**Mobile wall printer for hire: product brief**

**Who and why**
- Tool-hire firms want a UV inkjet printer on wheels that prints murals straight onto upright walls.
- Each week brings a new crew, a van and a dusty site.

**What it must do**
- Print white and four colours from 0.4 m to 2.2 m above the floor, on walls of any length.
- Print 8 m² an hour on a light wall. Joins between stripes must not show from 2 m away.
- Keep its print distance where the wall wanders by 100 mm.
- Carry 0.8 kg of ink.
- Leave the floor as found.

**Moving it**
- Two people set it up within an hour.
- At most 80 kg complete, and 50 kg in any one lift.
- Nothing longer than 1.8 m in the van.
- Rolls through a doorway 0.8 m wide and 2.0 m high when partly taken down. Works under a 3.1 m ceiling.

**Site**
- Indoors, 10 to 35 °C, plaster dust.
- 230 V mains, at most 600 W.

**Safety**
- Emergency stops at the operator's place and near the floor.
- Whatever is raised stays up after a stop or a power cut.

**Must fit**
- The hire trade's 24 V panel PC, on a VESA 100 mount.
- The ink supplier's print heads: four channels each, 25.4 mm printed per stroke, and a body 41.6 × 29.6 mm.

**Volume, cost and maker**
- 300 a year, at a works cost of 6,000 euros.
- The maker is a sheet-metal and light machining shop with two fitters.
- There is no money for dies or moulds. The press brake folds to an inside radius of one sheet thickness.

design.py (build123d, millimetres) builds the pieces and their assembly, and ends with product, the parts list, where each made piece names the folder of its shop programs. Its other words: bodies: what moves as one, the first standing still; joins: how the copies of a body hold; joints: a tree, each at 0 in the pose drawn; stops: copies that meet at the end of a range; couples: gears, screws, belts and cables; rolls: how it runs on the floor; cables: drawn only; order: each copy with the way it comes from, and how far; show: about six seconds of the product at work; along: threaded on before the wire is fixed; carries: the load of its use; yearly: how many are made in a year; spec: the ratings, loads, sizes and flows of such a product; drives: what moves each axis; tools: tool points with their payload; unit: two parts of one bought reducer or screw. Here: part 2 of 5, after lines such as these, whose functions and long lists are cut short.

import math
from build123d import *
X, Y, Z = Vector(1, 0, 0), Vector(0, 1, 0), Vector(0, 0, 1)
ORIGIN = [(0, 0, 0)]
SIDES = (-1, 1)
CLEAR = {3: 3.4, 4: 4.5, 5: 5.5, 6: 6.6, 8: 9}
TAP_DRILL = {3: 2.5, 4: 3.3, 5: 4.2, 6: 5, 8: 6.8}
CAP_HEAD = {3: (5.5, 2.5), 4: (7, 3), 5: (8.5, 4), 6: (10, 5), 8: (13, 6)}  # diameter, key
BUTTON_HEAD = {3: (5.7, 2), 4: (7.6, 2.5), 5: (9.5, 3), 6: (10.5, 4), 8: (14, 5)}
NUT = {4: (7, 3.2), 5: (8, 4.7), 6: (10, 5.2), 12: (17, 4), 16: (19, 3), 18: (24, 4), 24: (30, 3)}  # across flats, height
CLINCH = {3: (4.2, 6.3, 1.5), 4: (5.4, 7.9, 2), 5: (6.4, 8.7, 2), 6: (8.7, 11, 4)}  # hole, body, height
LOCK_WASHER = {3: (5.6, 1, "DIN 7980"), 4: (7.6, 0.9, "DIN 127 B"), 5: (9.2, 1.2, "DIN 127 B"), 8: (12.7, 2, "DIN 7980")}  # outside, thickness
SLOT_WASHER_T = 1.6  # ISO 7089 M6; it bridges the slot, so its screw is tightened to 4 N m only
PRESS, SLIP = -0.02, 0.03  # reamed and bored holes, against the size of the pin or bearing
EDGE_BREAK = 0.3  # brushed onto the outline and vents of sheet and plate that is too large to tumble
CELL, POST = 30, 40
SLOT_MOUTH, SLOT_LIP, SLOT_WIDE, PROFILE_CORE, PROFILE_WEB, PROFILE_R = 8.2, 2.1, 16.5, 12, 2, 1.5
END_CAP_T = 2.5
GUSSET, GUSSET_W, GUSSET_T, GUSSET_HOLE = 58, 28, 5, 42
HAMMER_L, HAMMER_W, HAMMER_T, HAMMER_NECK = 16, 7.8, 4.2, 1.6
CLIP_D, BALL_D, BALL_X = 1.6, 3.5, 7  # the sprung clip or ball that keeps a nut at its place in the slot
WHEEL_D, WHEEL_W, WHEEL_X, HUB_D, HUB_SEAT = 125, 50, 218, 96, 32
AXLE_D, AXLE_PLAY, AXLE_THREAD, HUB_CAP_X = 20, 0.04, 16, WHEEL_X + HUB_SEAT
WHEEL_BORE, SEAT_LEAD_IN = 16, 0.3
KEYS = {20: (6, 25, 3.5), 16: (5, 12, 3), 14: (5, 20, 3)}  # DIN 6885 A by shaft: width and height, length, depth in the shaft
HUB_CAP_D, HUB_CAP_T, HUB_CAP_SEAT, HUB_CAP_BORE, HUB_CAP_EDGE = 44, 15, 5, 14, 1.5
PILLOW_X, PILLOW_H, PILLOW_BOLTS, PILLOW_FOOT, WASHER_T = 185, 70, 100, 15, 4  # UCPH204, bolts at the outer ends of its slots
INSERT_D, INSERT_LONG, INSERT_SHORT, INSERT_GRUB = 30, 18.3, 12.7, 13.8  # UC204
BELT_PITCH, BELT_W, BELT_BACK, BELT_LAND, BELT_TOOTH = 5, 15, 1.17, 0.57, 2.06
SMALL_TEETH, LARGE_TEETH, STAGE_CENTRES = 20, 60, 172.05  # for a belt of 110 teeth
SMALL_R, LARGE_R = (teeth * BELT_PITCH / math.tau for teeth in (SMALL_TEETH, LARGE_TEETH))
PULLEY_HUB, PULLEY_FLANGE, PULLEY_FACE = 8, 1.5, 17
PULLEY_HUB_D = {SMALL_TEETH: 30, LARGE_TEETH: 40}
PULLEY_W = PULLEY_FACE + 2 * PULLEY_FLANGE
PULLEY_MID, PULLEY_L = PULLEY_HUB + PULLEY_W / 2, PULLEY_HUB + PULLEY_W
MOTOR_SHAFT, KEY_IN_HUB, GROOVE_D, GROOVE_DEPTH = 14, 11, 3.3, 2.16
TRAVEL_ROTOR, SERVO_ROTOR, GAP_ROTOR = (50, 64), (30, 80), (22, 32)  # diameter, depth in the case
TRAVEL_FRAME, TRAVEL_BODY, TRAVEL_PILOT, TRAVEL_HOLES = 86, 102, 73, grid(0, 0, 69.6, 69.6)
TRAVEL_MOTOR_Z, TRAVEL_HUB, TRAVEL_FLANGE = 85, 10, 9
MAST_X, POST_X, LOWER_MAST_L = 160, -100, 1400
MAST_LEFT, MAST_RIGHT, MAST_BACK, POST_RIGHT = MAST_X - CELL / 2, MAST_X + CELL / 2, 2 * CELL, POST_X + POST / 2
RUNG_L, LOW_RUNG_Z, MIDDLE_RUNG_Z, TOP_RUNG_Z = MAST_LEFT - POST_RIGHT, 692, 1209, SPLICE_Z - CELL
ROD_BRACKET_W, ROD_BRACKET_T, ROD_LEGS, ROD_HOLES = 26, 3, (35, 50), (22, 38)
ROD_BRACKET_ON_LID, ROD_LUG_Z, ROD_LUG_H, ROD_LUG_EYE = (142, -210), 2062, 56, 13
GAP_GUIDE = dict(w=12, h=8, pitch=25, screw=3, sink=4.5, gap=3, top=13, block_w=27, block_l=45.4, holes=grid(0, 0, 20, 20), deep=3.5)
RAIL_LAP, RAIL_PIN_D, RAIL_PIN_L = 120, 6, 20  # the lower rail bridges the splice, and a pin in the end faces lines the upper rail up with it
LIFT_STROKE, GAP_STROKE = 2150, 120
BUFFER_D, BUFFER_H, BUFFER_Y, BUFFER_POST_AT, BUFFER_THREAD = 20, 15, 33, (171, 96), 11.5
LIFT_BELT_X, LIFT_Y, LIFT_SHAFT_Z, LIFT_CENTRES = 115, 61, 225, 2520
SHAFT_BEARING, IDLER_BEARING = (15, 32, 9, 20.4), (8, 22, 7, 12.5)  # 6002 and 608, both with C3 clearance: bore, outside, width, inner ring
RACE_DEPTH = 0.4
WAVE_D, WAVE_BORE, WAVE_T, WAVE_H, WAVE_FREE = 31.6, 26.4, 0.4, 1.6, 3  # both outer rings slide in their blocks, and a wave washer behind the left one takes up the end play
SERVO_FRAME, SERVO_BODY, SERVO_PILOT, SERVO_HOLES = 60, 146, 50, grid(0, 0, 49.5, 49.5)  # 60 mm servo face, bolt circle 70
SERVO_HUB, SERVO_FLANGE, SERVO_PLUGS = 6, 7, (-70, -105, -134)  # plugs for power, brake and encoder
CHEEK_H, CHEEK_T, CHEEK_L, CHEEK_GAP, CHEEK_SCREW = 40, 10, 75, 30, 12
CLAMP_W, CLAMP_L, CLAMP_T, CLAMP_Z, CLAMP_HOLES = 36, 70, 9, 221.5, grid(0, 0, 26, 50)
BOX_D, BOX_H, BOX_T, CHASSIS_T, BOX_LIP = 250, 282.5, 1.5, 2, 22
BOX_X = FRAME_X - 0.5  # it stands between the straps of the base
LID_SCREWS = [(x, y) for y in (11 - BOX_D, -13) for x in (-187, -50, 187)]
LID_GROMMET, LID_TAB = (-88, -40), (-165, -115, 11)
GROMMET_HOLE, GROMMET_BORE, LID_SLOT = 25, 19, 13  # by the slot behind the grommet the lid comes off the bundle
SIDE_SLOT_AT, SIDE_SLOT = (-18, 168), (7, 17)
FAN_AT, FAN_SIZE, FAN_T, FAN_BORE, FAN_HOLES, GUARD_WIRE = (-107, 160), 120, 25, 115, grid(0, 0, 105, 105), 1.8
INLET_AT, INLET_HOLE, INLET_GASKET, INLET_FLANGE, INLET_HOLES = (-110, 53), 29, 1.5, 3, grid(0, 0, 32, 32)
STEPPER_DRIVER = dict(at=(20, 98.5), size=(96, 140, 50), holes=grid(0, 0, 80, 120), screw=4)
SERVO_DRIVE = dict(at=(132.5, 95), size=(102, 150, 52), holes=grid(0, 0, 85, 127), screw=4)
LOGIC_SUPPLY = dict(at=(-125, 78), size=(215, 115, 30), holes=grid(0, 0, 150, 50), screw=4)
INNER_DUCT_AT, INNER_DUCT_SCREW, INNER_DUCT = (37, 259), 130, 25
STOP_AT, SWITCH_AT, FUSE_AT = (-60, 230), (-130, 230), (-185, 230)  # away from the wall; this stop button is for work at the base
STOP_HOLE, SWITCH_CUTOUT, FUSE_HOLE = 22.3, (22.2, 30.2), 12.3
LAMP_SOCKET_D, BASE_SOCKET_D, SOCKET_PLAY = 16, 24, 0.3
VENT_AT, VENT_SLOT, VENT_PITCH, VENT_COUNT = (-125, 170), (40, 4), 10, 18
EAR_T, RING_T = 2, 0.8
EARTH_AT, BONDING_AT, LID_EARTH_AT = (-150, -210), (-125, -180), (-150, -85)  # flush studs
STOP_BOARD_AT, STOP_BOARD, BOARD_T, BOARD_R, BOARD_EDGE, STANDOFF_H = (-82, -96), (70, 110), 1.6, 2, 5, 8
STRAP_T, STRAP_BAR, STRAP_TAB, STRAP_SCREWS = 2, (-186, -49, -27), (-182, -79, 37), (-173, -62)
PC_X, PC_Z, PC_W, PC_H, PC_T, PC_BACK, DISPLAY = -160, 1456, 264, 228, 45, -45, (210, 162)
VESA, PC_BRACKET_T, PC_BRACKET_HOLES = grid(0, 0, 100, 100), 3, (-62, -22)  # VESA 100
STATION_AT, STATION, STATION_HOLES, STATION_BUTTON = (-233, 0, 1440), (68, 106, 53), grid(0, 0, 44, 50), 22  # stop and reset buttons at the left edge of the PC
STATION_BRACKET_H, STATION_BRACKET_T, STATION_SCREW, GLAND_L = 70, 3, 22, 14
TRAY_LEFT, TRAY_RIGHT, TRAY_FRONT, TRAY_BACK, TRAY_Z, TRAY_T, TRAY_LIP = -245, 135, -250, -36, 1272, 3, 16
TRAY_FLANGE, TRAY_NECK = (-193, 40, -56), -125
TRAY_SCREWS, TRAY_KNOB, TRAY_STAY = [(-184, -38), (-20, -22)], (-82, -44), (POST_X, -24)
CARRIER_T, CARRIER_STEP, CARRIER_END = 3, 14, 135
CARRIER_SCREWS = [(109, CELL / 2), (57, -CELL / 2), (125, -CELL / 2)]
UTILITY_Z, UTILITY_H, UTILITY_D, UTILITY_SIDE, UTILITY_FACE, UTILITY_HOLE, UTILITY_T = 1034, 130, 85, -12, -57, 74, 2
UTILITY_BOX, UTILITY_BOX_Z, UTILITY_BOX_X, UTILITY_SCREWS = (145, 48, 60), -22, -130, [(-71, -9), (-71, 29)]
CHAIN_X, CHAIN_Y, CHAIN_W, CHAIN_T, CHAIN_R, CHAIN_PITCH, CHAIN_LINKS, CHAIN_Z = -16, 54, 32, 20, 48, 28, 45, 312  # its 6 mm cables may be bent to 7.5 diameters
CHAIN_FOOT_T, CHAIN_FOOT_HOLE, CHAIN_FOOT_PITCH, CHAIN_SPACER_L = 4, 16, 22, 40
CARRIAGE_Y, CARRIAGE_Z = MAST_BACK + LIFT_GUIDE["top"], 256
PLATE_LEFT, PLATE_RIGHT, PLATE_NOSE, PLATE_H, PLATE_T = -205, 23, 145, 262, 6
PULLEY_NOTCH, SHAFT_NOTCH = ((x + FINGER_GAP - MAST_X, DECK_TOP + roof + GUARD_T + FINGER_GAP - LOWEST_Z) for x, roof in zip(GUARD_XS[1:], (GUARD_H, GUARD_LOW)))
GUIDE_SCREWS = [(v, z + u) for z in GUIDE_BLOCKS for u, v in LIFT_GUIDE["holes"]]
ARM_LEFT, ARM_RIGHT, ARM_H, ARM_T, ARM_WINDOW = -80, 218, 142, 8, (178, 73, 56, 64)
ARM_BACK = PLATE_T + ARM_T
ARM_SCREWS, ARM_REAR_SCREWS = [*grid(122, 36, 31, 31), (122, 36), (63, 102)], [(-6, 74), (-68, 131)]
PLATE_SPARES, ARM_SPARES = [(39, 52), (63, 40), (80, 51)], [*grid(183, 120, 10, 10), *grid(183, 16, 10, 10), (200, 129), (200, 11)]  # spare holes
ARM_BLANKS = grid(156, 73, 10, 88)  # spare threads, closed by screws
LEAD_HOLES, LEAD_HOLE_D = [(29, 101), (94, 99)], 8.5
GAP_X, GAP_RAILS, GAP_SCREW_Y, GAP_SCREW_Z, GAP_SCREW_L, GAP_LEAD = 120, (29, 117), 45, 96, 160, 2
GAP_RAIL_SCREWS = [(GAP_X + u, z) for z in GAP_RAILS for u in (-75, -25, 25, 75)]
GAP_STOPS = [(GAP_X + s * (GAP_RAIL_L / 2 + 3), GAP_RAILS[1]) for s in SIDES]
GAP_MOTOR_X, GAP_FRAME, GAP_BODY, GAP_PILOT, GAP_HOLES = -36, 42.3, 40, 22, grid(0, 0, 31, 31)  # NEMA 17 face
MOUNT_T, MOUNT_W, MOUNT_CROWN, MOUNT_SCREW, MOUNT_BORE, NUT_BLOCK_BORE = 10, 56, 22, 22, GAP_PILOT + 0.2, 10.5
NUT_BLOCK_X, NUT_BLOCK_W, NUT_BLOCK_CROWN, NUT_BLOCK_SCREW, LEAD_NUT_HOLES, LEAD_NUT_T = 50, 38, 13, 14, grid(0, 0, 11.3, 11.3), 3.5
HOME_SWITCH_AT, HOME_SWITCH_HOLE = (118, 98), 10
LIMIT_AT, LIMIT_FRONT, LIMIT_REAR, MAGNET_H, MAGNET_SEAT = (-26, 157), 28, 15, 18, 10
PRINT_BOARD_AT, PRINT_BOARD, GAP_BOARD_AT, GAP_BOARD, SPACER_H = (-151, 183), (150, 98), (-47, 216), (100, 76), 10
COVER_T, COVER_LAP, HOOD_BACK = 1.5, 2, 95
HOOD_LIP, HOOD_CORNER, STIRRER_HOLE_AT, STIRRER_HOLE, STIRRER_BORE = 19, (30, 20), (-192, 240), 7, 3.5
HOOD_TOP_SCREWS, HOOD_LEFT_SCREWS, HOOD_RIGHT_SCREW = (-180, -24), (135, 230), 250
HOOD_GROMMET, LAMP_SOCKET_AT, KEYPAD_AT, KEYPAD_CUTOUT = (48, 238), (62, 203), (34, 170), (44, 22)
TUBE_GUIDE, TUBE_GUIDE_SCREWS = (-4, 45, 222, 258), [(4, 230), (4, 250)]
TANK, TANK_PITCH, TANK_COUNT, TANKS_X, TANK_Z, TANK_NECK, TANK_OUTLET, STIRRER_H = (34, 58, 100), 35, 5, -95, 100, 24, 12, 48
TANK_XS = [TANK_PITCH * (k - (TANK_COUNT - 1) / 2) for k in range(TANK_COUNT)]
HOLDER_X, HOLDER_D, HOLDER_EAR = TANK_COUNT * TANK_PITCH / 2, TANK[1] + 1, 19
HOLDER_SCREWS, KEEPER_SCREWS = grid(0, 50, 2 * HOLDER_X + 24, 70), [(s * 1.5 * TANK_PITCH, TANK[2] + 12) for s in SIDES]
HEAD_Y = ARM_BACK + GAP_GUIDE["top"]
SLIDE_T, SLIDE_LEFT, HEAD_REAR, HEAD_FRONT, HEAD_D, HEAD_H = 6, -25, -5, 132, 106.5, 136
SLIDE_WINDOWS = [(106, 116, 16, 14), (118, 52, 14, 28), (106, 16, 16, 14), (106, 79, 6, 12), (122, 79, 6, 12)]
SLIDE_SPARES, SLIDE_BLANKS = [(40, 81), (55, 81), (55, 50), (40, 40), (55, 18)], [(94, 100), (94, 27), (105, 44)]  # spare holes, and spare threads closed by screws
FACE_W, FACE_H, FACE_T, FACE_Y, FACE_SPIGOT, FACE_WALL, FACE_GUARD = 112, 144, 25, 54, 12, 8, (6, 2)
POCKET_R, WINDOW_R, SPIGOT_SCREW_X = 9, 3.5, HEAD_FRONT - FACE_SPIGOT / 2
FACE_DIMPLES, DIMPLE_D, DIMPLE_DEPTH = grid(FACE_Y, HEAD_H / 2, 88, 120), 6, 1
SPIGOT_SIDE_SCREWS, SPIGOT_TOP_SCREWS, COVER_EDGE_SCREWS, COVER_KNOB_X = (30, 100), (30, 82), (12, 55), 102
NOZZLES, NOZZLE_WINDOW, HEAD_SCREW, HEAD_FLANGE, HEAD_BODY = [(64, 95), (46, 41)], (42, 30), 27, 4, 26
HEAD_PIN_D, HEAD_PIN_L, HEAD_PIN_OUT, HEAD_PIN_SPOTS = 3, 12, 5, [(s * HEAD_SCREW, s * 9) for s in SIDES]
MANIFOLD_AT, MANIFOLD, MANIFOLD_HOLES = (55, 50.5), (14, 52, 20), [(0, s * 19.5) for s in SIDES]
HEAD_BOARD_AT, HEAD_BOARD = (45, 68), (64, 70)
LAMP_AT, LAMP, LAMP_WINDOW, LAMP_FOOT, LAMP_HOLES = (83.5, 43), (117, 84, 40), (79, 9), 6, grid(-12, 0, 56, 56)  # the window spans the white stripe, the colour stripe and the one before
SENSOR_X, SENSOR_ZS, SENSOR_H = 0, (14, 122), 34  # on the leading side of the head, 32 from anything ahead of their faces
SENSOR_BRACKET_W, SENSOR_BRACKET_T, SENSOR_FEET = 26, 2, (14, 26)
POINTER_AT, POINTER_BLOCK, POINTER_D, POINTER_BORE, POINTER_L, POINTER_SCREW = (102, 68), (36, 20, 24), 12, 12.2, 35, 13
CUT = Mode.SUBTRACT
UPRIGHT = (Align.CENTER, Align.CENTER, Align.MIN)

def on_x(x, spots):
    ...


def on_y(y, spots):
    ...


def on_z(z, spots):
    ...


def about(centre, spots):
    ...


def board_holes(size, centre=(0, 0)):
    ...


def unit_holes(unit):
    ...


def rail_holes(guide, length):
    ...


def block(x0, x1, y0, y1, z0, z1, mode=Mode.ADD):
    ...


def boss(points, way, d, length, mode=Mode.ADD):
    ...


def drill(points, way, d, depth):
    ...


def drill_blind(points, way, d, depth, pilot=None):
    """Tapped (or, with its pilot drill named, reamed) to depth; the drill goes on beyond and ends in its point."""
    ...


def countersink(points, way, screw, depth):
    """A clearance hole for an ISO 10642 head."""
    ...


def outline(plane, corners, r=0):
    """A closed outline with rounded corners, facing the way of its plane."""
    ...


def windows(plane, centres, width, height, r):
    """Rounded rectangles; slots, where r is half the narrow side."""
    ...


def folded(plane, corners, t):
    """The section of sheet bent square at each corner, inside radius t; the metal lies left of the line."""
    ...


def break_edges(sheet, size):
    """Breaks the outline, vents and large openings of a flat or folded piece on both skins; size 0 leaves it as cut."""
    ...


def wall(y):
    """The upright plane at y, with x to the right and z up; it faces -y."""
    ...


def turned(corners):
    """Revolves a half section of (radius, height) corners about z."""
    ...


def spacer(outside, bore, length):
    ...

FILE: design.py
def make_box_shell(edge=EDGE_BREAK):
    """Fan panel and both sides."""
    t, relief = BOX_T, BOX_H - 3 * BOX_T
    side = Plane.YZ.offset(-BOX_X)
    with BuildPart() as shell:
        extrude(folded(Plane.XY, [(-BOX_X, 0), (-BOX_X, -BOX_D), (BOX_X, -BOX_D), (BOX_X, 0)], t), BOX_H)
        block(-BOX_X, BOX_X, -BOX_D, 3 * t - BOX_D, relief, BOX_H, CUT)
        extrude(folded(Plane.YZ, [(BOX_LIP - BOX_D, BOX_H), (-BOX_D, BOX_H), (-BOX_D, relief)], t), BOX_X - 3 * t, both=True)
        drill(on_z(BOX_H, LID_SCREWS[:3]), -Z, CLINCH[4][0], t)
        drill(on_y(-BOX_D, [FAN_AT]), Y, FAN_BORE, t)
        drill(on_y(-BOX_D, [INLET_AT]), Y, INLET_HOLE, t)
        duct = about(INNER_DUCT_AT, [(s * INNER_DUCT_SCREW, 0) for s in SIDES])
        drill(on_y(-BOX_D, about(FAN_AT, FAN_HOLES) + about(INLET_AT, INLET_HOLES) + unit_holes(STEPPER_DRIVER) + unit_holes(SERVO_DRIVE) + duct), Y, CLEAR[4], t)
        drill(on_x(-BOX_X, unit_holes(LOGIC_SUPPLY)), X, CLEAR[4], t)
        drill(on_x(-BOX_X, [STOP_AT]), X, STOP_HOLE, t)
        drill(on_x(-BOX_X, [FUSE_AT]), X, FUSE_HOLE, t)
        extrude(windows(side, [SWITCH_AT], *SWITCH_CUTOUT, 0.5), t, mode=CUT)
        vents = about(VENT_AT, [(VENT_PITCH * (k - (VENT_COUNT - 1) / 2), 0) for k in range(VENT_COUNT)])
        extrude(windows(side, vents, VENT_SLOT[1], VENT_SLOT[0], VENT_SLOT[1] / 2), t, mode=CUT)
        extrude(windows(Plane.YZ.offset(BOX_X), [SIDE_SLOT_AT], *SIDE_SLOT, 2), -t, mode=CUT)
        break_edges(shell, edge)
    return shell.part


def make_box_lid(edge=EDGE_BREAK):
    t, (tab_front, tab_rear, tab_h) = BOX_T, LID_TAB
    with BuildPart() as lid:
        extrude(windows(Plane.XY, [(0, -BOX_D / 2 - 0.25)], 2 * BOX_X, BOX_D - 0.5, 3), t)
        block(-BOX_X, 4 * t - BOX_X, tab_front - 2, tab_rear + 2, 0, t, CUT)
        extrude(folded(wall(tab_rear), [(-BOX_X, tab_h), (-BOX_X, 0), (4 * t - BOX_X, 0)], t), tab_rear - tab_front)
        drill(on_z(0, LID_SCREWS), Z, 5, t)
        drill(on_z(0, [LID_GROMMET]), Z, GROMMET_HOLE, t)
        block(LID_GROMMET[0] - LID_SLOT / 2, LID_GROMMET[0] + LID_SLOT / 2, LID_GROMMET[1], 0, 0, t, CUT)
        drill(on_z(0, [LID_EARTH_AT]), Z, 4, t)
        drill(on_z(0, about(ROD_BRACKET_ON_LID, [(-ROD_HOLES[0], 0)])), Z, CLEAR[6], t)
        break_edges(lid, edge)
    return lid.part


def make_box_strap():
    (y0, y1, low), (y2, y3, high) = STRAP_BAR, STRAP_TAB
    with BuildPart() as strap:
        extrude(outline(Plane.YZ, [(y0, low), (y1, low), (y1, -2), (y3, -2), (y3, high), (y2, high), (y2, -2), (y0, -2)], 1.5), STRAP_T / 2, both=True)
        drill([(-STRAP_T / 2, y, -CELL / 2) for y in STRAP_SCREWS], X, 7, STRAP_T)
    return strap.part


def bare_board(size):
    with BuildPart() as board:
        extrude(windows(Plane.XY, ORIGIN, *size, BOARD_R), BOARD_T)
        drill(on_z(0, board_holes(size)), Z, CLEAR[3], BOARD_T)
    return board.part


def make_stop_board():
    return bare_board(STOP_BOARD)


def make_gap_board():
    return bare_board(GAP_BOARD)


# ---------------------------------------------------------------- console


def make_pc_bracket():
    """From the middle of the PC's back; the leg lies on the inner face of the post."""
    t, leg, (low, high) = PC_BRACKET_T, POST_RIGHT - PC_X, PC_BRACKET_HOLES
    with BuildPart() as bracket:
        extrude(folded(Plane.XY.offset(low - 14), [(0, 0), (leg + t, 0), (leg + t, POST - 5 - PC_BACK)], t), high - low + 28)
        extrude(outline(wall(t), [(-62, low - 14), (62, low - 14), (62, 62), (-62, 62)], 5), t)
        drill(on_y(0, VESA), Y, CLEAR[4], t)
        drill([(leg, POST / 2 - PC_BACK, z) for z in PC_BRACKET_HOLES], X, CLEAR[6], t)
    return bracket.part


def make_station_bracket():
    """From the middle of the stop station's back; the long leg lies on the rear face of the post."""
    t, (x, y, _) = STATION_BRACKET_T, STATION_AT
    slot, face = POST_X - x, POST - y
    with BuildPart() as bracket:
        extrude(folded(Plane.XY, [(t, -STATION[0] / 2), (t, face), (slot + POST / 2 - 2, face)], t), STATION_BRACKET_H / 2, both=True)
        fillet(bracket.edges().filter_by(Axis.X).group_by(Axis.Y)[0] + bracket.edges().filter_by(Axis.Y).group_by(Axis.X)[-1], 5)
        drill(on_x(0, STATION_HOLES), X, CLEAR[4], t)
        drill([(slot, face, s * STATION_SCREW) for s in SIDES], Y, CLEAR[6], t)
    return bracket.part


def make_keyboard_tray(edge=EDGE_BREAK):
    t, (left, right, low) = TRAY_T, TRAY_FLANGE
    with BuildPart() as tray:
        extrude(folded(Plane.YZ.offset(TRAY_LEFT), [(TRAY_FRONT, TRAY_LIP - t), (TRAY_FRONT, -t), (TRAY_NECK, -t)], t), TRAY_RIGHT - TRAY_LEFT)
        fillet(tray.edges().filter_by(Axis.Z).group_by(Axis.Y)[-1], 10)
        fillet(tray.edges().filter_by(Axis.Y).group_by(Axis.Z)[-1], 4)
        extrude(folded(Plane.YZ.offset(left), [(TRAY_BACK, low), (TRAY_BACK, 0), (TRAY_NECK, 0)], t), right - left)
        fillet(tray.edges().filter_by(Axis.Y).group_by(Axis.Z)[0], 3)
        drill(on_y(TRAY_BACK, TRAY_SCREWS), -Y, CLEAR[4], t)
        drill(on_y(TRAY_BACK, [TRAY_KNOB, TRAY_STAY]), -Y, CLEAR[6], t)
        break_edges(tray, edge)
    return tray.part


def make_tray_carrier(edge=EDGE_BREAK):
    """From the middle rung's centre line; it steps forward to pass the wire duct."""
    t, half, rise, (left, _, low) = CARRIER_T, CELL - 2, TRAY_Z - MIDDLE_RUNG_Z, TRAY_FLANGE
    with BuildPart() as carrier:
        extrude(folded(Plane.XY, [(CARRIER_END, 0), (CARRIER_STEP, 0), (CARRIER_STEP, TRAY_BACK + t), (-10, TRAY_BACK + t)], t), half, both=True)
        extrude(outline(wall(TRAY_BACK + t), [(left, rise + low), (4, rise + low), (4, rise - 8), (left, rise - 8)], 3), t)
        drill(on_y(0, CARRIER_SCREWS), -Y, CLEAR[6], t)
        drill(on_y(TRAY_BACK, about((0, rise), TRAY_SCREWS)), Y, CLINCH[4][0], t)
        drill(on_y(TRAY_BACK, about((0, rise), [TRAY_KNOB])), Y, CLINCH[6][0], t)
        drill(on_y(TRAY_BACK, about((0, rise), [TRAY_STAY])), Y, 7, t)
        break_edges(carrier, edge)
    return carrier.part


def make_utility_bracket():
    """From the mast's front slot."""
    t, front = UTILITY_T, UTILITY_T - UTILITY_D
    with BuildPart() as bracket:
        extrude(folded(Plane.XY, [(10, 0), (UTILITY_SIDE - t, 0), (UTILITY_SIDE - t, front), (UTILITY_FACE, front)], t), UTILITY_H / 2, both=True)
        extrude(windows(wall(0), [(1, 0)], 18, 2 * UTILITY_HOLE + 20, 4), t)
        extrude(windows(wall(front), [(UTILITY_FACE, UTILITY_BOX_Z + UTILITY_BOX[2] / 2)], 46, UTILITY_BOX[2], 3), t)
        drill([(0, 0, s * UTILITY_HOLE) for s in SIDES], -Y, CLEAR[6], t)
        drill(on_y(front, UTILITY_SCREWS), -Y, CLEAR[4], t)
    return bracket.part


def make_utility_box():
    """From the middle of its lower front edge."""
    t, (length, depth, height) = BOX_T, UTILITY_BOX  # an open trough for the nozzle caps and the suction tool
    with BuildPart() as box:
        extrude(folded(Plane.YZ, [(0, height), (0, 0), (depth, 0), (depth, height / 2)], t), length / 2 - 3 * t, both=True)
        extrude(folded(wall(depth - 3 * t), [(-length / 2, height), (-length / 2, 0), (length / 2, 0), (length / 2, height)], t), depth - 6 * t)
        drill(on_y(0, about((-UTILITY_BOX_X, -UTILITY_BOX_Z), UTILITY_SCREWS)), Y, CLINCH[4][0], t)
    return box.part


# ---------------------------------------------------------------- carriage

CLAMP_SCREWS = about((LIFT_BELT_X - MAST_X, CLAMP_Z), CLAMP_HOLES)
CHAIN_SCREWS = [(CHAIN_X - MAST_X + s * CHAIN_FOOT_PITCH / 2, CHAIN_Z + CHAIN_PITCH + CHAIN_FOOT_HOLE - CARRIAGE_Z) for s in SIDES]
BOARD_SPACERS = board_holes(PRINT_BOARD[::-1], PRINT_BOARD_AT) + board_holes(GAP_BOARD, GAP_BOARD_AT)
MOUNT_SCREWS = [(GAP_MOTOR_X + MOUNT_T / 2, GAP_SCREW_Z + s * MOUNT_SCREW) for s in SIDES]
HOOD_NUTS = about((TANKS_X, TANK_Z), HOLDER_SCREWS + KEEPER_SCREWS) + TUBE_GUIDE_SCREWS


def make_carriage_plate(edge=EDGE_BREAK):
    t, (x0, z0), (x1, z1) = PLATE_T, PULLEY_NOTCH, SHAFT_NOTCH
    corners = [(PLATE_LEFT, z0), (x0, z0), (x0, z1), (x1, z1), (x1, 0), (PLATE_NOSE, 0), (PLATE_NOSE, ARM_H), (PLATE_RIGHT, ARM_H), (PLATE_RIGHT, PLATE_H), (PLATE_LEFT, PLATE_H)]
    with BuildPart() as plate:
        extrude(outline(wall(t), corners, 3), t)
        drill(on_y(0, GUIDE_SCREWS), Y, CLEAR[5], t)
        drill(on_y(0, ARM_SCREWS), Y, CLEAR[4], t)
        drill(on_y(0, ARM_REAR_SCREWS + CHAIN_SCREWS + CLAMP_SCREWS), Y, 4, t)
        drill(on_y(0, BOARD_SPACERS), Y, 3, t)
        drill(on_y(0, PLATE_SPARES), Y, CLEAR[3], t)
        drill(on_y(0, LEAD_HOLES), Y, LEAD_HOLE_D, t)
        drill(on_y(0, [LIMIT_AT]), Y, 12.5, t)
        drill_blind([(x, t / 2, PLATE_H) for x in HOOD_TOP_SCREWS], -Z, 3, 8)
        drill_blind([(PLATE_LEFT, t / 2, z) for z in HOOD_LEFT_SCREWS], X, 3, 8)
        drill_blind([(PLATE_RIGHT, t / 2, HOOD_RIGHT_SCREW)], -X, 3, 8)
        break_edges(plate, edge)
    return plate.part


def make_arm_plate():
    (x, z, width, height), (x1, z1) = ARM_WINDOW, SHAFT_NOTCH
    with BuildPart() as plate:
        extrude(outline(wall(ARM_T), [(ARM_LEFT, z1), (x1, z1), (x1, 0), (ARM_RIGHT, 0), (ARM_RIGHT, ARM_H), (ARM_LEFT, ARM_H)], 3), ARM_T)
        extrude(windows(wall(ARM_T), [(x, z)], width, height, 4), ARM_T, mode=CUT)
        drill(on_y(0, GUIDE_SCREWS[:4]), Y, 10, ARM_T)
        drill(on_y(0, ARM_SCREWS), Y, 4, ARM_T)
        drill(on_y(0, GAP_STOPS), Y, 5 + PRESS, ARM_T)
        drill(on_y(0, ARM_REAR_SCREWS), Y, CLEAR[4], ARM_T)
        drill(on_y(0, ARM_SPARES), Y, CLEAR[3], ARM_T)
        drill(on_y(0, GAP_RAIL_SCREWS + ARM_BLANKS + about(HOME_SWITCH_AT, [(s * HOME_SWITCH_HOLE, 0) for s in SIDES])), Y, 3, ARM_T)
        drill(on_y(0, LEAD_HOLES), Y, LEAD_HOLE_D, ARM_T)
        countersink(on_y(0, MOUNT_SCREWS), Y, 4, ARM_T)
    return plate.part


def make_gap_motor_mount():
    foot = GAP_SCREW_Y - ARM_BACK
    with BuildPart() as mount:
        block(-foot, MOUNT_CROWN, -MOUNT_W / 2, MOUNT_W / 2, -MOUNT_T, 0)
        fillet(mount.edges().filter_by(Axis.Z).group_by(Axis.X)[-1], 5)
        drill(ORIGIN, -Z, MOUNT_BORE, MOUNT_T)
        drill(on_z(0, GAP_HOLES), -Z, CLEAR[3], MOUNT_T)
        drill_blind([(-foot, s * MOUNT_SCREW, -MOUNT_T / 2) for s in SIDES], X, 4, 10)
    return mount.part


def make_nut_block():
    foot = GAP_SCREW_Y - HEAD_Y - SLIDE_T
    with BuildPart() as carrier:
        block(-foot, NUT_BLOCK_CROWN, -NUT_BLOCK_W / 2, NUT_BLOCK_W / 2, -MOUNT_T, 0)
        fillet(carrier.edges().filter_by(Axis.Z).group_by(Axis.X)[-1], 5)
        drill(ORIGIN, -Z, NUT_BLOCK_BORE, MOUNT_T)
        drill(on_z(0, LEAD_NUT_HOLES), -Z, 3, MOUNT_T)
        drill_blind([(-foot, s * NUT_BLOCK_SCREW, -MOUNT_T / 2) for s in SIDES], X, 4, 8)
    return carrier.part


def make_carriage_hood(edge=EDGE_BREAK):
    t, left, right = COVER_T, PLATE_LEFT - COVER_T, PLATE_RIGHT + COVER_T
    with BuildPart() as hood:
        extrude(folded(Plane.XY.offset(2 * t), [(right, -COVER_LAP), (right, HOOD_BACK), (left, HOOD_BACK), (left, -COVER_LAP)], t), PLATE_H - 4 * t)
        extrude(folded(Plane.YZ.offset(left + 3 * t), [(HOOD_BACK - HOOD_LIP, -t), (HOOD_BACK, -t), (HOOD_BACK, PLATE_H + t), (-COVER_LAP, PLATE_H + t)], t), right - left - 6 * t)
        block(PLATE_RIGHT, right, -COVER_LAP, GAP_SCREW_Y + 20, 0, ARM_H + 5, CUT)  # the arm and the slide pass here
        block(left, PLATE_LEFT, -COVER_LAP, HOOD_CORNER[0], 0, HOOD_CORNER[1], CUT)  # finger room over the nearest hand screw
        block(-BUFFER_D / 2 - 4, right, -COVER_LAP, (PLATE_T + BUFFER_D) / 2 + 4, PLATE_H, PLATE_H + t, CUT)  # the upper buffer meets the plate here
        drill([(x, PLATE_T / 2, PLATE_H) for x in HOOD_TOP_SCREWS], Z, CLEAR[3], t)
        drill([(left, PLATE_T / 2, z) for z in HOOD_LEFT_SCREWS] + [(PLATE_RIGHT, PLATE_T / 2, HOOD_RIGHT_SCREW)], X, CLEAR[3], t)
        drill(on_x(PLATE_RIGHT, [HOOD_GROMMET]), X, GROMMET_HOLE, t)
        drill(on_x(PLATE_RIGHT, [LAMP_SOCKET_AT]), X, LAMP_SOCKET_D + SOCKET_PLAY, t)
        extrude(windows(Plane.YZ.offset(PLATE_RIGHT), [KEYPAD_AT], *KEYPAD_CUTOUT, 0.5), t, mode=CUT)
        drill(on_y(HOOD_BACK, HOOD_NUTS), -Y, CLINCH[3][0], t)
        drill(on_y(HOOD_BACK, [STIRRER_HOLE_AT]), -Y, STIRRER_HOLE, t)
        extrude(windows(wall(HOOD_BACK), [(TANKS_X + VENT_PITCH * k, 45) for k in range(-8, 9)], VENT_SLOT[1], VENT_SLOT[0], VENT_SLOT[1] / 2), t, mode=CUT)
        break_edges(hood, edge)
    return hood.part


def make_tube_guide():
    x0, x1, z0, z1 = TUBE_GUIDE
    with BuildPart() as guide:
        extrude(outline(wall(COVER_T), [(x0, 0), (x1 - 10, 0), (x1, 8), (x1, z1 - z0), (x0, z1 - z0)], 4), COVER_T)
        drill(on_y(0, about((0, -z0), TUBE_GUIDE_SCREWS)), Y, CLEAR[3], COVER_T)
    return guide.part


def make_tank_holder():
    t, x, ear = COVER_T, HOLDER_X, HOLDER_X + HOLDER_EAR
    with BuildPart() as holder:
        extrude(folded(Plane.XY.offset(2 * t), [(-ear, 0), (-x, 0), (-x, HOLDER_D), (x, HOLDER_D), (x, 0), (ear, 0)], t), TANK[2] - 3 * t)
        extrude(folded(Plane.YZ, [(1, -t), (HOLDER_D + t, -t), (HOLDER_D + t, 2 * t)], t), x - 2 * t, both=True)
        drill(on_y(0, HOLDER_SCREWS), Y, 4, t)
        extrude(windows(wall(HOLDER_D + t), [(u, TANK[2] / 2) for u in TANK_XS], 8, 60, 4), t, mode=CUT)
        drill([(u, HOLDER_D / 2, 0) for u in TANK_XS], -Z, 12, t)
    return holder.part


def make_tank_keeper():
    t = COVER_T
    with BuildPart() as keeper:
        extrude(folded(Plane.YZ, [(0, 19), (0, 0), (HOLDER_D + t, 0)], t), HOLDER_X, both=True)
        drill([(u, HOLDER_D / 2, 0) for u in TANK_XS], Z, TANK_NECK + 1, t)
        extrude(windows(wall(t), about((0, -TANK[2]), KEEPER_SCREWS), CLEAR[3], CLEAR[3] + 2, CLEAR[3] / 2), t, mode=CUT)  # set down on the tanks
    return keeper.part


# ---------------------------------------------------------------- print head

SLIDE_SCREWS = [(u, z + v) for z in GAP_RAILS for u, v in GAP_GUIDE["holes"]]
NUT_BLOCK_SCREWS = [(NUT_BLOCK_X - GAP_X + MOUNT_T / 2, GAP_SCREW_Z + s * NUT_BLOCK_SCREW) for s in SIDES]
HEAD_SCREWS = [(y + s * HEAD_SCREW, z) for y, z in NOZZLES for s in SIDES]
HEAD_PINS = [spot for nozzle in NOZZLES for spot in about(nozzle, HEAD_PIN_SPOTS)]
SENSOR_SCREWS = [(SENSOR_X + u, z) for z in SENSOR_ZS for u in SENSOR_FEET]
POINTER_SCREWS = about(POINTER_AT, [(0, s * POINTER_SCREW) for s in SIDES])

def make_slide_plate():
    """Its tail carries the nut block, and covers the home switch however far the head is run out."""
    t, tail, low, high = SLIDE_T, NUT_BLOCK_X - GAP_X - 3, GAP_SCREW_Z - 22, GAP_SCREW_Z + 22
    corners = [(SLIDE_LEFT, 0), (HEAD_FRONT, 0), (HEAD_FRONT, HEAD_H), (SLIDE_LEFT, HEAD_H), (SLIDE_LEFT, high), (tail, high), (tail, low), (SLIDE_LEFT, low)]
    with BuildPart() as plate:
        extrude(outline(wall(t), corners, 2), t)
        for x, z, width, height in SLIDE_WINDOWS:
            extrude(windows(wall(t), [(x, z)], width, height, 2), t, mode=CUT)
        drill(on_y(0, SLIDE_SCREWS + SLIDE_SPARES + about(MANIFOLD_AT, MANIFOLD_HOLES)), Y, CLEAR[3], t)
        drill(on_y(0, SLIDE_BLANKS), Y, 3, t)
        drill(on_y(0, NUT_BLOCK_SCREWS + [(SPIGOT_SCREW_X, z) for z in SPIGOT_SIDE_SCREWS]), Y, CLEAR[4], t)
        drill([(HOME_SWITCH_AT[0] - GAP_X + GAP_STROKE / 2, 0, HOME_SWITCH_AT[1])], Y, 10, t)  # the home switch sees this hole with the head drawn in
        drill_blind([(x, t / 2, 0) for x in COVER_EDGE_SCREWS], Z, 3, 8)
        drill_blind([(x, t / 2, HEAD_H) for x in (*COVER_EDGE_SCREWS, COVER_KNOB_X)], -Z, 3, 8)
    return plate.part


def make_nozzle_plate():
    """The pale face: z points at the wall, from the shoulder that the slide plate and the cover end at."""
    (inset, rise), floor = FACE_GUARD, FACE_T - FACE_WALL
    spigot_w = HEAD_D - SLIDE_T - 0.5  # room for the cover's bends
    face, spigot = [(FACE_Y, HEAD_H / 2)], [(SLIDE_T + spigot_w / 2, HEAD_H / 2)]
    with BuildPart() as plate:
        extrude(windows(Plane.XY, face, FACE_W, FACE_H, 4), FACE_T - rise)
        extrude(windows(Plane.XY, face, FACE_W - 2 * inset, FACE_H - 2 * inset, 4), FACE_T)
        extrude(windows(Plane.XY, spigot, spigot_w, HEAD_H, 3), -FACE_SPIGOT)
        extrude(windows(Plane.XY.offset(floor), spigot, spigot_w - 2 * FACE_WALL, HEAD_H - 2 * FACE_WALL, POCKET_R), -floor - FACE_SPIGOT, mode=CUT)
        extrude(windows(Plane.XY.offset(floor), NOZZLES, *NOZZLE_WINDOW, WINDOW_R), FACE_WALL, mode=CUT)
        drill(on_z(floor, HEAD_SCREWS), Z, 3, FACE_WALL)
        drill(on_z(floor, HEAD_PINS), Z, HEAD_PIN_D + PRESS, FACE_WALL)
        drill(on_z(FACE_T, FACE_DIMPLES), -Z, DIMPLE_D, DIMPLE_DEPTH)
        z = -FACE_SPIGOT / 2
        drill([(SLIDE_T, v, z) for v in SPIGOT_SIDE_SCREWS], X, 4, FACE_WALL)
        drill([(u, 0, z) for u in SPIGOT_TOP_SCREWS], Y, 3, FACE_WALL)
        drill([(u, HEAD_H, z) for u in SPIGOT_TOP_SCREWS], -Y, 3, FACE_WALL)
    return plate.part


COVER_SCREWS = [*((SPIGOT_SCREW_X, y) for y in SPIGOT_TOP_SCREWS), *((x, SLIDE_T / 2) for x in COVER_EDGE_SCREWS)]


def make_head_cover():
    t, back = COVER_T, HEAD_D + COVER_T
    with BuildPart() as cover:
        extrude(folded(Plane.YZ.offset(HEAD_REAR + 3 * t), [(-COVER_LAP, -t), (back, -t), (back, HEAD_H + t), (-COVER_LAP, HEAD_H + t)], t), HEAD_FRONT - HEAD_REAR - 3 * t - 0.3)
        extrude(folded(Plane.XY.offset(2 * t), [(HEAD_REAR + 3 * t, back), (HEAD_REAR, back), (HEAD_REAR, back - 22)], t), HEAD_H - 4 * t)
        for z in (-t, HEAD_H):
            drill(on_z(z, COVER_SCREWS), Z, CLEAR[3], t)
        drill([(COVER_KNOB_X, SLIDE_T / 2, HEAD_H)], Z, CLEAR[3], t)
        drill(on_z(HEAD_H, about(LAMP_AT, LAMP_HOLES)), Z, CLINCH[4][0], t)
        drill(on_y(HEAD_D, board_holes(HEAD_BOARD, HEAD_BOARD_AT) + POINTER_SCREWS + SENSOR_SCREWS), Y, CLINCH[3][0], t)
    return cover.part


def make_sensor_bracket():
    t = SENSOR_BRACKET_T
    with BuildPart() as bracket:
        extrude(folded(Plane.XZ, [(0, SENSOR_H + SENSOR_BRACKET_W / 2), (0, 0), (SENSOR_FEET[1] + 7, 0)], t), SENSOR_BRACKET_W / 2, both=True)
        fillet(bracket.edges().filter_by(Axis.X).group_by(Axis.Z)[-1], 11)
        drill([(0, 0, SENSOR_H)], X, 18.3, t)
        drill([(u, 0, 0) for u in SENSOR_FEET], Z, CLEAR[3], t)
    return bracket.part


def make_pointer_block():
    width, depth, length = POINTER_BLOCK
    with BuildPart() as holder:
        extrude(windows(Plane.XY, ORIGIN, width, depth, 2), -length)
        drill(ORIGIN, -Z, POINTER_BORE, length)
        drill([(s * POINTER_SCREW, -depth / 2, -length / 2) for s in SIDES], Y, CLEAR[3], depth)
        drill([(0, depth / 2, -length / 2)], -Y, 3, depth / 2)
    return holder.part


def make_pointer_cover():
    t, (width, depth, length) = COVER_T, POINTER_BLOCK
    half = width / 2 + 4
    with BuildPart() as cover:
        extrude(folded(Plane.XY, [(-half, 1 - depth), (-half, 0), (half, 0), (half, 1 - depth)], t), length, both=True)
        drill([(s * POINTER_SCREW, 0, 0) for s in SIDES], Y, CLEAR[3], t)
    return cover.part


# ---------------------------------------------------------------- standard parts


def hexagon(across, z, height, mode=Mode.ADD):
    with BuildSketch(Plane.XY.offset(z)) as sketch:
        RegularPolygon(across / 2, 6, major_radius=False)
    extrude(sketch.sketch, height, mode=mode)


def shank(d, length):
    return [(0, -length), (0.4 * d, -length), (d / 2, 0.1 * d - length)]


def make_cap_screw(d, length):
    head, key = CAP_HEAD[d]
    with BuildPart() as screw:
        turned([*shank(d, length), (d / 2, 0), (head / 2, 0), (head / 2, 0.9 * d), (0.45 * head, d), (0, d)])
        hexagon(key, d, -0.55 * d, CUT)
    return screw.part


def make_button_screw(d, length):
    head, key = BUTTON_HEAD[d]
    with BuildPart() as screw:
        with BuildSketch(Plane.XZ):
            with BuildLine():
                Polyline((0.39 * d, 0.55 * d), (0, 0.55 * d), *shank(d, length), (d / 2, 0), (head / 2, 0), (head / 2, 0.08 * d))
                RadiusArc((0.39 * d, 0.55 * d), (head / 2, 0.08 * d), 0.65 * head)
            make_face()
        revolve(axis=Axis.Z)
        hexagon(key, 0.55 * d, -0.35 * d, CUT)
    return screw.part


def make_countersunk_screw(d, length):
    with BuildPart() as screw:
        turned([*shank(d, length), (d / 2, -0.62 * d), (1.12 * d, 0), (0, 0)])
        hexagon(BUTTON_HEAD[d][1], 0, -0.45 * d, CUT)
    return screw.part


def make_set_screw(d, length):
    with BuildPart() as screw:
        turned([*shank(d, length), (d / 2, 0), (0, 0)])
        hexagon(d / 2, 0, -0.45 * d, CUT)
    return screw.part


def make_shoulder_screw():
    r, shoulder = IDLER_BEARING[0] / 2 - 0.01, CHEEK_T + CHEEK_GAP
    with BuildPart() as screw:
        turned([*shank(6, shoulder + 11), (3, -shoulder), (r, -shoulder), (r, 0), (6.5, 0), (6.5, 5.5), (0, 5.5)])
        hexagon(4, 5.5, -3.3, CUT)
    return screw.part


def make_thumb_screw(d, length):
    r, height = 2 * d, 5 * d / 6
    with BuildPart() as screw:
        turned([*shank(d, length), (d / 2, 0), (r, 0), (r, height - 0.5), (r - 0.5, height), (d, height), (d - 1, 0.7 * height), (0, 0.7 * height)])
    return screw.part


def make_star_knob():
    with BuildPart() as knob:
        turned([*shank(6, 16), (3, 0), (6, 0), (6, 10), (16, 12), (16, 19), (13, 21), (0, 21)])
        with PolarLocations(18, 7):
            Cylinder(5, 21, align=UPRIGHT, mode=CUT)
    return knob.part


def make_dowel(d, length):
    with BuildPart() as pin:
        boss(ORIGIN, Z, d, length)
        chamfer(pin.edges().filter_by(GeomType.CIRCLE), 0.1 * d)
    return pin.part


def make_nut(d):
    across, height = NUT[d]
    with BuildPart() as nut:
        hexagon(across, 0, height)
        drill(ORIGIN, Z, d, height)
    return nut.part


def make_heavy_washer():
    return spacer(21, 8.4, WASHER_T)


def make_slot_washer():
    return spacer(12, 6.4, SLOT_WASHER_T)


def make_lock_washer(d):
    """Drawn pressed flat."""
    outside, t, _ = LOCK_WASHER[d]
    return spacer(outside, d + 0.1, t)


def make_wave_washer():
    """Three waves, drawn at its working height."""
    rise, turns = (WAVE_H - WAVE_T) / 2, [math.radians(10 * k) for k in range(36)]
    rims = [Edge.make_spline([(d / 2 * math.cos(a), d / 2 * math.sin(a), rise * (1 + math.cos(3 * a))) for a in turns], periodic=True) for d in (WAVE_BORE, WAVE_D)]
    with BuildPart() as washer:
        extrude(Face.make_surface_from_curves(*rims), WAVE_T, dir=Z)
    return washer.part


def make_chain_spacer():
    return spacer(8, 4.3, CHAIN_SPACER_L)


def slot_nut_section():
    return outline(Plane.YZ, [(s * (HAMMER_L / 2 - u), z) for s in SIDES for u, z in [(0, 0), (0, 1.8 - HAMMER_T), (1.8, -HAMMER_T)][::s]])


def make_sliding_nut(d, ball=False):
    with BuildPart() as nut:
        extrude(slot_nut_section(), 10, both=True)
        block(-10, 10, -HAMMER_W / 2, HAMMER_W / 2, 0, HAMMER_NECK)
        drill([(0, 0, HAMMER_NECK)], -Z, d, HAMMER_NECK + HAMMER_T)
        if ball:
            with Locations((BALL_X, 0, SLOT_LIP + (BALL_D + PROFILE_CORE - CELL) / 2)):
                Sphere(BALL_D / 2)
    return nut.part


def make_hammer_nut(d):
    """Drawn turned and tight; the slot runs along x."""
    with BuildPart() as nut:
        extrude(slot_nut_section(), HAMMER_W / 2, both=True)
        for length, height, mode in ((HAMMER_L, -HAMMER_T, Mode.INTERSECT), (HAMMER_W, HAMMER_NECK, Mode.ADD)):
            with BuildSketch() as plan:
                Rectangle(HAMMER_W, length)
                fillet([corner for corner in plan.vertices() if corner.X * corner.Y > 0], 3.5)
            extrude(amount=height, mode=mode)
        boss([(0, s * (SLOT_MOUTH - CLIP_D) / 2, 0) for s in SIDES], Z, CLIP_D, HAMMER_NECK)
        drill([(0, 0, HAMMER_NECK)], -Z, d, HAMMER_NECK + HAMMER_T)
    return nut.part


def make_clinch_nut(d):
    hole, body, height = CLINCH[d]
    with BuildPart() as nut:
        turned([(d / 2, -0.9), (hole / 2, -0.9), (hole / 2, 0), (body / 2, 0), (body / 2, height), (d / 2, height)])
    return nut.part


def make_clinch_standoff():
    return spacer(CLINCH[3][0], 3, STANDOFF_H)


def make_earth_stud():
    with BuildPart() as stud:
        boss(ORIGIN, Z, 4, 12)
        chamfer(stud.edges().sort_by(Axis.Z)[-1], 0.45)
    return stud.part


def make_ring_terminal():
    with BuildPart() as terminal:
        boss(ORIGIN, Z, 8, RING_T)
        block(0, 9, -2, 2, 0, RING_T)
        boss([(8, 0, 2.4)], X, 4.5, 9)
        drill(ORIGIN, Z, 4.3, RING_T)
    return terminal.part


def make_board_spacer():
    with BuildPart() as pillar:
        hexagon(5.5, 0, SPACER_H)
        boss(ORIGIN, -Z, 3, 6)
        drill([(0, 0, SPACER_H)], -Z, 3, 6)
    return pillar.part


def make_key(shaft):
    """From the shaft's axis, as it lies in its keyway."""
    width, length, depth = KEYS[shaft]
    with BuildPart() as key:
        extrude(windows(Plane.YZ.offset(shaft / 2 - depth), ORIGIN, width, length, width / 2), width)
    return key.part


def ball_race(bearing, play=0):
    """The row of balls, which runs in a groove of the inner ring."""
    _, _, width, ring = bearing
    with BuildSketch(Plane.XZ) as row:
        with Locations((ring / 2, width / 2)):
            Rectangle(2 * (RACE_DEPTH + play), width / 4 + 2 * play)
    return row.sketch


def make_inner_ring(bearing):
    bore, _, width, ring = bearing
    with BuildPart() as inner:
        add(spacer(ring, bore, width))
        revolve(ball_race(bearing, 0.03), Axis.Z, mode=CUT)
    return inner.part


def make_outer_ring(bearing):
    _, outside, width, ring = bearing
    with BuildPart() as outer:
        boss(ORIGIN, Z, outside, width)
        chamfer(outer.edges().filter_by(GeomType.CIRCLE), 0.3)
        drill(ORIGIN, Z, ring + 0.06, width)
        revolve(ball_race(bearing), Axis.Z)
    return outer.part


def make_grommet(hole, bore):
    r, t = hole / 2, BOX_T
    with BuildPart() as grommet:
        turned([(bore / 2, -2), (r, -2), (r + 1.5, 0), (r, 0), (r, t), (r + 3, t), (r + 1.5, t + 2), (bore / 2, t + 2)])
    return grommet.part


def make_lead_bush():
    r = LEAD_HOLE_D / 2
    with BuildPart() as bush:
        turned([(r - 1, -ARM_BACK), (r - 0.2, -ARM_BACK), (r - 0.2, -PLATE_T), (r + 0.03, 1 - PLATE_T), (r + 0.03, 0), (r + 1.5, 0), (r + 1, 1.2), (r - 1, 1.2)])
    return bush.part


# ---------------------------------------------------------------- bought frame and drive parts


def make_gusset():
    t, leg = GUSSET_T, GUSSET
    with BuildPart() as gusset:
        extrude(outline(Plane.XZ, [(0, 0), (leg, 0), (leg, t), (t, leg), (0, leg)]), GUSSET_W / 2, both=True)
        block(t, leg, 3 - GUSSET_W / 2, GUSSET_W / 2 - 3, t, leg, CUT)
        extrude(windows(Plane.XY, [(GUSSET_HOLE, 0)], CLEAR[6], CLEAR[6] + 5, CLEAR[6] / 2), t, mode=CUT)
        extrude(windows(Plane.YZ, [(0, GUSSET_HOLE)], CLEAR[6] + 5, CLEAR[6], CLEAR[6] / 2), t, mode=CUT)
    return gusset.part


def make_end_cap(cell, cells):
    with BuildPart() as cap:
        extrude(windows(Plane.XY, ORIGIN, cell, cell * cells, PROFILE_R), END_CAP_T)
        chamfer(cap.edges().group_by(Axis.Z)[-1], 0.8)
        for k, fit in enumerate((0.04, -0.4)[:cells]):  # one ribbed peg grips, a second only keeps the cap from turning; ribs left off
            boss([(0, cell * (k - (cells - 1) / 2), 0)], -Z, TAP_DRILL[8] + fit, 8)
    return cap.part


def keyed_bore(shaft, length):
    width, _, depth = KEYS[shaft]
    drill(ORIGIN, Z, shaft, length)
    block(0, shaft / 2 - depth + width + 0.3, -width / 2, width / 2, 0, length, CUT)


def make_wheel_hub():
    r, nave, w = HUB_D / 2, HUB_CAP_D / 2 + 0.5, WHEEL_W
    with BuildPart() as hub:
        turned([(0, 0), (nave + 3, 0), (nave + 5, 9), (r - 8, 9), (r - 6, 0), (r, 0), (r, w), (r - 6, w), (r - 8, w - 9), (nave + 5, w - 9), (nave + 3, w - 3), (nave, w - 3), (nave, HUB_SEAT), (0, HUB_SEAT)])
        keyed_bore(WHEEL_BORE, HUB_SEAT)
    return hub.part


def make_tyre():
    with BuildPart() as tyre:
        boss(ORIGIN, Z, WHEEL_D, WHEEL_W)
        fillet(tyre.edges().filter_by(GeomType.CIRCLE), 4)
        drill(ORIGIN, Z, HUB_D, WHEEL_W)
    return tyre.part


def make_pillow_housing():
    """With the insert's outer ring and seals; the foot is toward +y."""
    sole = PILLOW_H - PILLOW_FOOT
    with BuildPart() as housing:
        Cylinder(32, 21)
        fillet(housing.edges().filter_by(GeomType.CIRCLE), 3)
        extrude(outline(Plane.XY, [(-30, 0), (30, 0), (35, sole), (-35, sole)]), 9, both=True)
        extrude(windows(wall(PILLOW_H), ORIGIN, 127, 40, 6), PILLOW_FOOT)
        extrude(windows(wall(PILLOW_H), [(s * 47.5, 0) for s in SIDES], 19, 13, 6.5), PILLOW_FOOT, mode=CUT)
        Cylinder(INSERT_D / 2 + 0.03, 21, mode=CUT)
        Cylinder(INSERT_D / 2 + 4.03, 8.1, mode=CUT)
    return housing.part


def make_pillow_insert():
    with BuildPart() as insert:
        boss([(0, 0, -INSERT_SHORT)], Z, INSERT_D, INSERT_SHORT + INSERT_LONG)
        Cylinder(INSERT_D / 2 + 4, 8)
        drill([(0, 0, -INSERT_SHORT)], Z, AXLE_D, INSERT_SHORT + INSERT_LONG)
        drill([(0, 0, INSERT_GRUB)], X, 6, INSERT_D)  # one of its two grub screws
    return insert.part


def toothed_rim(teeth, z, flanged=True):
    """Teeth, plain or between two flanges, with a groove on +x."""
    r = teeth * BELT_PITCH / math.tau
    with BuildSketch(Plane.XY.offset(z)) as rim:
        Circle(r - BELT_LAND)
        with PolarLocations(r - BELT_LAND + 1, teeth):
            SlotOverall(2 * (GROOVE_DEPTH + 1), GROOVE_D, mode=CUT)
    extrude(rim.sketch, PULLEY_W)
    if flanged:
        boss([(0, 0, z), (0, 0, z + PULLEY_W - PULLEY_FLANGE)], Z, 2 * r + 3.5, PULLEY_FLANGE)


def make_pulley(teeth, bore, flanged=True):
    with BuildPart() as pulley:
        boss(ORIGIN, Z, PULLEY_HUB_D[teeth], PULLEY_HUB)
        toothed_rim(teeth, PULLEY_HUB, flanged)
        keyed_bore(bore, PULLEY_L)
        drill([(0, 0, PULLEY_HUB / 2)], X, 5, PULLEY_HUB_D[teeth])
    return pulley.part


def make_idler():
    _, outside, width, _ = IDLER_BEARING
    with BuildPart() as idler:
        toothed_rim(SMALL_TEETH, 0)
        drill(ORIGIN, Z, outside - 2, PULLEY_W)
        drill([(0, 0, 0), (0, 0, PULLEY_W - width)], Z, outside + PRESS / 2, width)
    return idler.part


def belt_line(first, second, centres, rise):
    """The loop that runs so far outside the pitch line; the first pulley is at the origin, the second along x."""
    lean = math.asin((second - first) / centres)
    first, second, across = first + rise, second + rise, Vector(-math.sin(lean), math.cos(lean))
    a, b = across * first, across * second + X * centres
    with BuildLine() as loop:
        RadiusArc((-first, 0), a, first)
        Line(a, b)
        ThreePointArc(b, (centres + second, 0), (b.X, -b.Y))
        Line((b.X, -b.Y), (a.X, -a.Y))
        RadiusArc((a.X, -a.Y), (-first, 0), first)
    return loop.wire()


def toothed_belt(first, second, centres):
    pitch_line, back = (belt_line(first, second, centres, rise) for rise in (0, BELT_BACK))
    count, half, teeth = round(pitch_line.length / BELT_PITCH), GROOVE_D / 2 - 0.2, []
    start = pitch_line.param_at_point((-first, 0, 0))
    for k in range(count):
        share = (start + k / count) % 1
        point, along = pitch_line @ share, pitch_line % share
        teeth.append([point + along * u + along.cross(Z) * (BELT_LAND + v) for u, v in ((-half, 0), (0, BELT_TOOTH), (half, 0))])
    inside = Wire([edge for tooth, following in zip(teeth, teeth[1:] + teeth[:1]) for edge in (Edge.make_three_point_arc(*tooth), Edge.make_line(tooth[2], following[0]))])
    with BuildPart() as belt:
        extrude(Pos(0, 0, -BELT_W / 2) * Face(back, [inside]), BELT_W, dir=Z, clean=False)
    return belt.part


def make_stage_belt():
    return toothed_belt(SMALL_R, LARGE_R, STAGE_CENTRES)


def make_lift_belt():
    return toothed_belt(SMALL_R, SMALL_R, LIFT_CENTRES)  # an open belt whose ends meet under the clamp, drawn as a loop


def make_belt_clamp():
    with BuildPart() as clamp:
        block(-CLAMP_W / 2, CLAMP_W / 2, -CLAMP_L / 2, CLAMP_L / 2, -CLAMP_T, 0)
        grooves = [(BELT_PITCH * (k + 0.5) - CLAMP_L / 2, 0) for k in range(CLAMP_L // BELT_PITCH)]
        extrude(windows(Plane.YZ, grooves, GROOVE_D, 2 * GROOVE_DEPTH, GROOVE_D / 2), PULLEY_FACE / 2, both=True, mode=CUT)
        drill(on_z(0, CLAMP_HOLES), -Z, CLEAR[4], CLAMP_T)
    return clamp.part


def motor_stack(frame, corner, z, length):
    with BuildSketch(Plane.XY.offset(z)) as section:
        Rectangle(frame, frame)
        chamfer(section.vertices(), corner)
    extrude(section.sketch, -length)


def flange_holes(holes, screw, flange, length):
    """Through holes in a motor's flange, and room for the screw heads along the corners behind it."""
    room = CAP_HEAD[screw][0] + 1.5
    drill(on_z(0, holes), -Z, screw + 0.5, flange)
    corners = [(u + math.copysign(5, u), v + math.copysign(5, v)) for u, v in holes]
    extrude(windows(Plane.XY.offset(-flange), corners, room + 10, room + 10, room / 2), -length, mode=CUT)


def rotor_outline(shaft, core, length, play=0):
    """Shaft and rotor core inside the case."""
    return [(shaft / 2 + play, play - 12), (core / 2 + play, play - 12), (core / 2 + play, -length - play), (0, -length - play)]


def motor_bore(shaft, core, length):
    revolve(outline(Plane.XZ, [(0, 5), (shaft / 2 + 0.04, 5), *rotor_outline(shaft, core, length, 0.04)]), Axis.Z, mode=CUT)


def keyed_rotor(core, length, reach, hub):
    width, key, depth = KEYS[MOTOR_SHAFT]
    r = MOTOR_SHAFT / 2
    with BuildPart() as rotor:
        turned([(0, reach), (r - 0.5, reach), (r, reach - 0.5), *rotor_outline(MOTOR_SHAFT, core, length)])
        extrude(windows(Plane.YZ.offset(r - depth), [(0, hub + KEY_IN_HUB)], width, key, width / 2), width)
    return rotor.part


def make_travel_motor():
    with BuildPart() as motor:
        motor_stack(TRAVEL_FRAME, 4, 0, TRAVEL_FLANGE)
        motor_stack(TRAVEL_FRAME - 1.5, 15, -TRAVEL_FLANGE, 66 - TRAVEL_FLANGE)
        motor_stack(TRAVEL_FRAME, 15, -66, 12)
        motor_stack(TRAVEL_FRAME - 1.5, 15, -78, TRAVEL_BODY - 80)
        boss(ORIGIN, Z, TRAVEL_PILOT, 1.6)
        boss([(TRAVEL_FRAME / 2 - 1, 0, -89)], X, 14, 12)
        flange_holes(TRAVEL_HOLES, 6, TRAVEL_FLANGE, TRAVEL_BODY)
        motor_bore(MOTOR_SHAFT, *TRAVEL_ROTOR)
    return motor.part


def make_encoder_cover():
    with BuildPart() as cover:
        boss([(0, 0, -TRAVEL_BODY)], Z, 60, 2)
        chamfer(cover.edges().sort_by(Axis.Z)[0], 1)
    return cover.part


def make_travel_rotor():
    return keyed_rotor(*TRAVEL_ROTOR, 37, TRAVEL_HUB)


def make_lift_motor():
    """Flange, stator, spring brake and encoder cap; the plugs are on +x."""
    with BuildPart() as motor:
        motor_stack(SERVO_FRAME, 2, 0, SERVO_FLANGE)
        motor_stack(SERVO_FRAME - 1, 13, -SERVO_FLANGE, 88 - SERVO_FLANGE)
        motor_stack(SERVO_FRAME, 10, -88, 34)
        boss([(0, 0, -122)], -Z, SERVO_FRAME - 4, SERVO_BODY - 122)
        for z in SERVO_PLUGS:
            block(24, SERVO_FRAME / 2 + 12, -9, 9, z - 8, z + 8)
        boss(ORIGIN, Z, SERVO_PILOT, 3)
        flange_holes(SERVO_HOLES, 5, SERVO_FLANGE, SERVO_BODY)
        motor_bore(MOTOR_SHAFT, *SERVO_ROTOR)
    return motor.part


def make_lift_rotor():
    return keyed_rotor(*SERVO_ROTOR, 30, SERVO_HUB)


def make_gap_motor():
    with BuildPart() as motor:
        motor_stack(GAP_FRAME, 3, 0, 9)
        motor_stack(GAP_FRAME - 0.4, 6, -9, GAP_BODY - 18)
        motor_stack(GAP_FRAME, 3, 9 - GAP_BODY, 9)
        block(-8, 8, 20, GAP_FRAME / 2 + 6, 1 - GAP_BODY, 8 - GAP_BODY)
        boss(ORIGIN, Z, GAP_PILOT, 2)
        drill(on_z(0, GAP_HOLES), -Z, 3, 4.5)
        motor_bore(8, *GAP_ROTOR)
    return motor.part


def make_gap_screw():
    with BuildPart() as screw:
        turned([(0, GAP_SCREW_L), (3, GAP_SCREW_L), (4, GAP_SCREW_L - 1), *rotor_outline(8, *GAP_ROTOR)])
    return screw.part


def make_lead_nut():
    with BuildPart() as nut:
        turned([(4.04, -LEAD_NUT_T), (11, -LEAD_NUT_T), (11, 0), (5.1, 0), (5.1, 11.5), (4.04, 11.5)])
        drill(on_z(0, LEAD_NUT_HOLES), -Z, CLEAR[3], LEAD_NUT_T)
    return nut.part


def rail_section(guide, play=0):
    w, h = guide["w"] / 2 + play, guide["h"]
    half = [(w, 0), (w, 0.35 * h), (w - 0.15 * h, 0.5 * h), (w - 0.15 * h, 0.65 * h), (w, 0.8 * h), (w, h + play)]
    return outline(Plane.YZ, [*half, *((-u, v) for u, v in half[::-1])])


def make_rail(guide, length, joint=0):
    """The pin is tight in a joint at the upper end (1), and slides in one at the lower end (-1)."""
    holes = [(u, 0, guide["h"]) for u in rail_holes(guide, length)]
    with BuildPart() as rail:
        extrude(rail_section(guide), length / 2, both=True)
        drill(holes, -Z, CLEAR[guide["screw"]], guide["h"])
        drill(holes, -Z, CAP_HEAD[guide["screw"]][0] + 1, guide["sink"])
        if joint:
            fit, room = (PRESS / 2, 0) if joint > 0 else (0.01, 1)
            drill([(joint * length / 2, 0, guide["h"] / 2)], X * -joint, RAIL_PIN_D + fit, RAIL_PIN_L / 2 + room)
    return rail.part


def make_guide_block(guide):
    width, length, top = guide["block_w"] / 2, guide["block_l"] / 2, guide["top"]
    with BuildPart() as runner:
        block(-0.68 * length, 0.68 * length, -width, width, guide["gap"], top)
        block(-length, length, 0.5 - width, width - 0.5, guide["gap"], top - 0.5)
        extrude(rail_section(guide, 0.03), length, both=True, mode=CUT)
        drill(on_z(top, guide["holes"]), -Z, guide["screw"], guide["deep"])
    return runner.part


def make_buffer():
    with BuildPart() as buffer:
        turned([*shank(6, 10), (3, 0), (BUFFER_D / 2, 0), (BUFFER_D / 2, BUFFER_H - 1), (BUFFER_D / 2 - 1, BUFFER_H), (0, BUFFER_H)])
    return buffer.part


def make_limit_magnet():
    with BuildPart() as magnet:
        turned([(3.3, 0), (10, 0), (10, MAGNET_H), (5.5, MAGNET_H), (5.5, MAGNET_SEAT), (3.3, MAGNET_SEAT)])
    return magnet.part
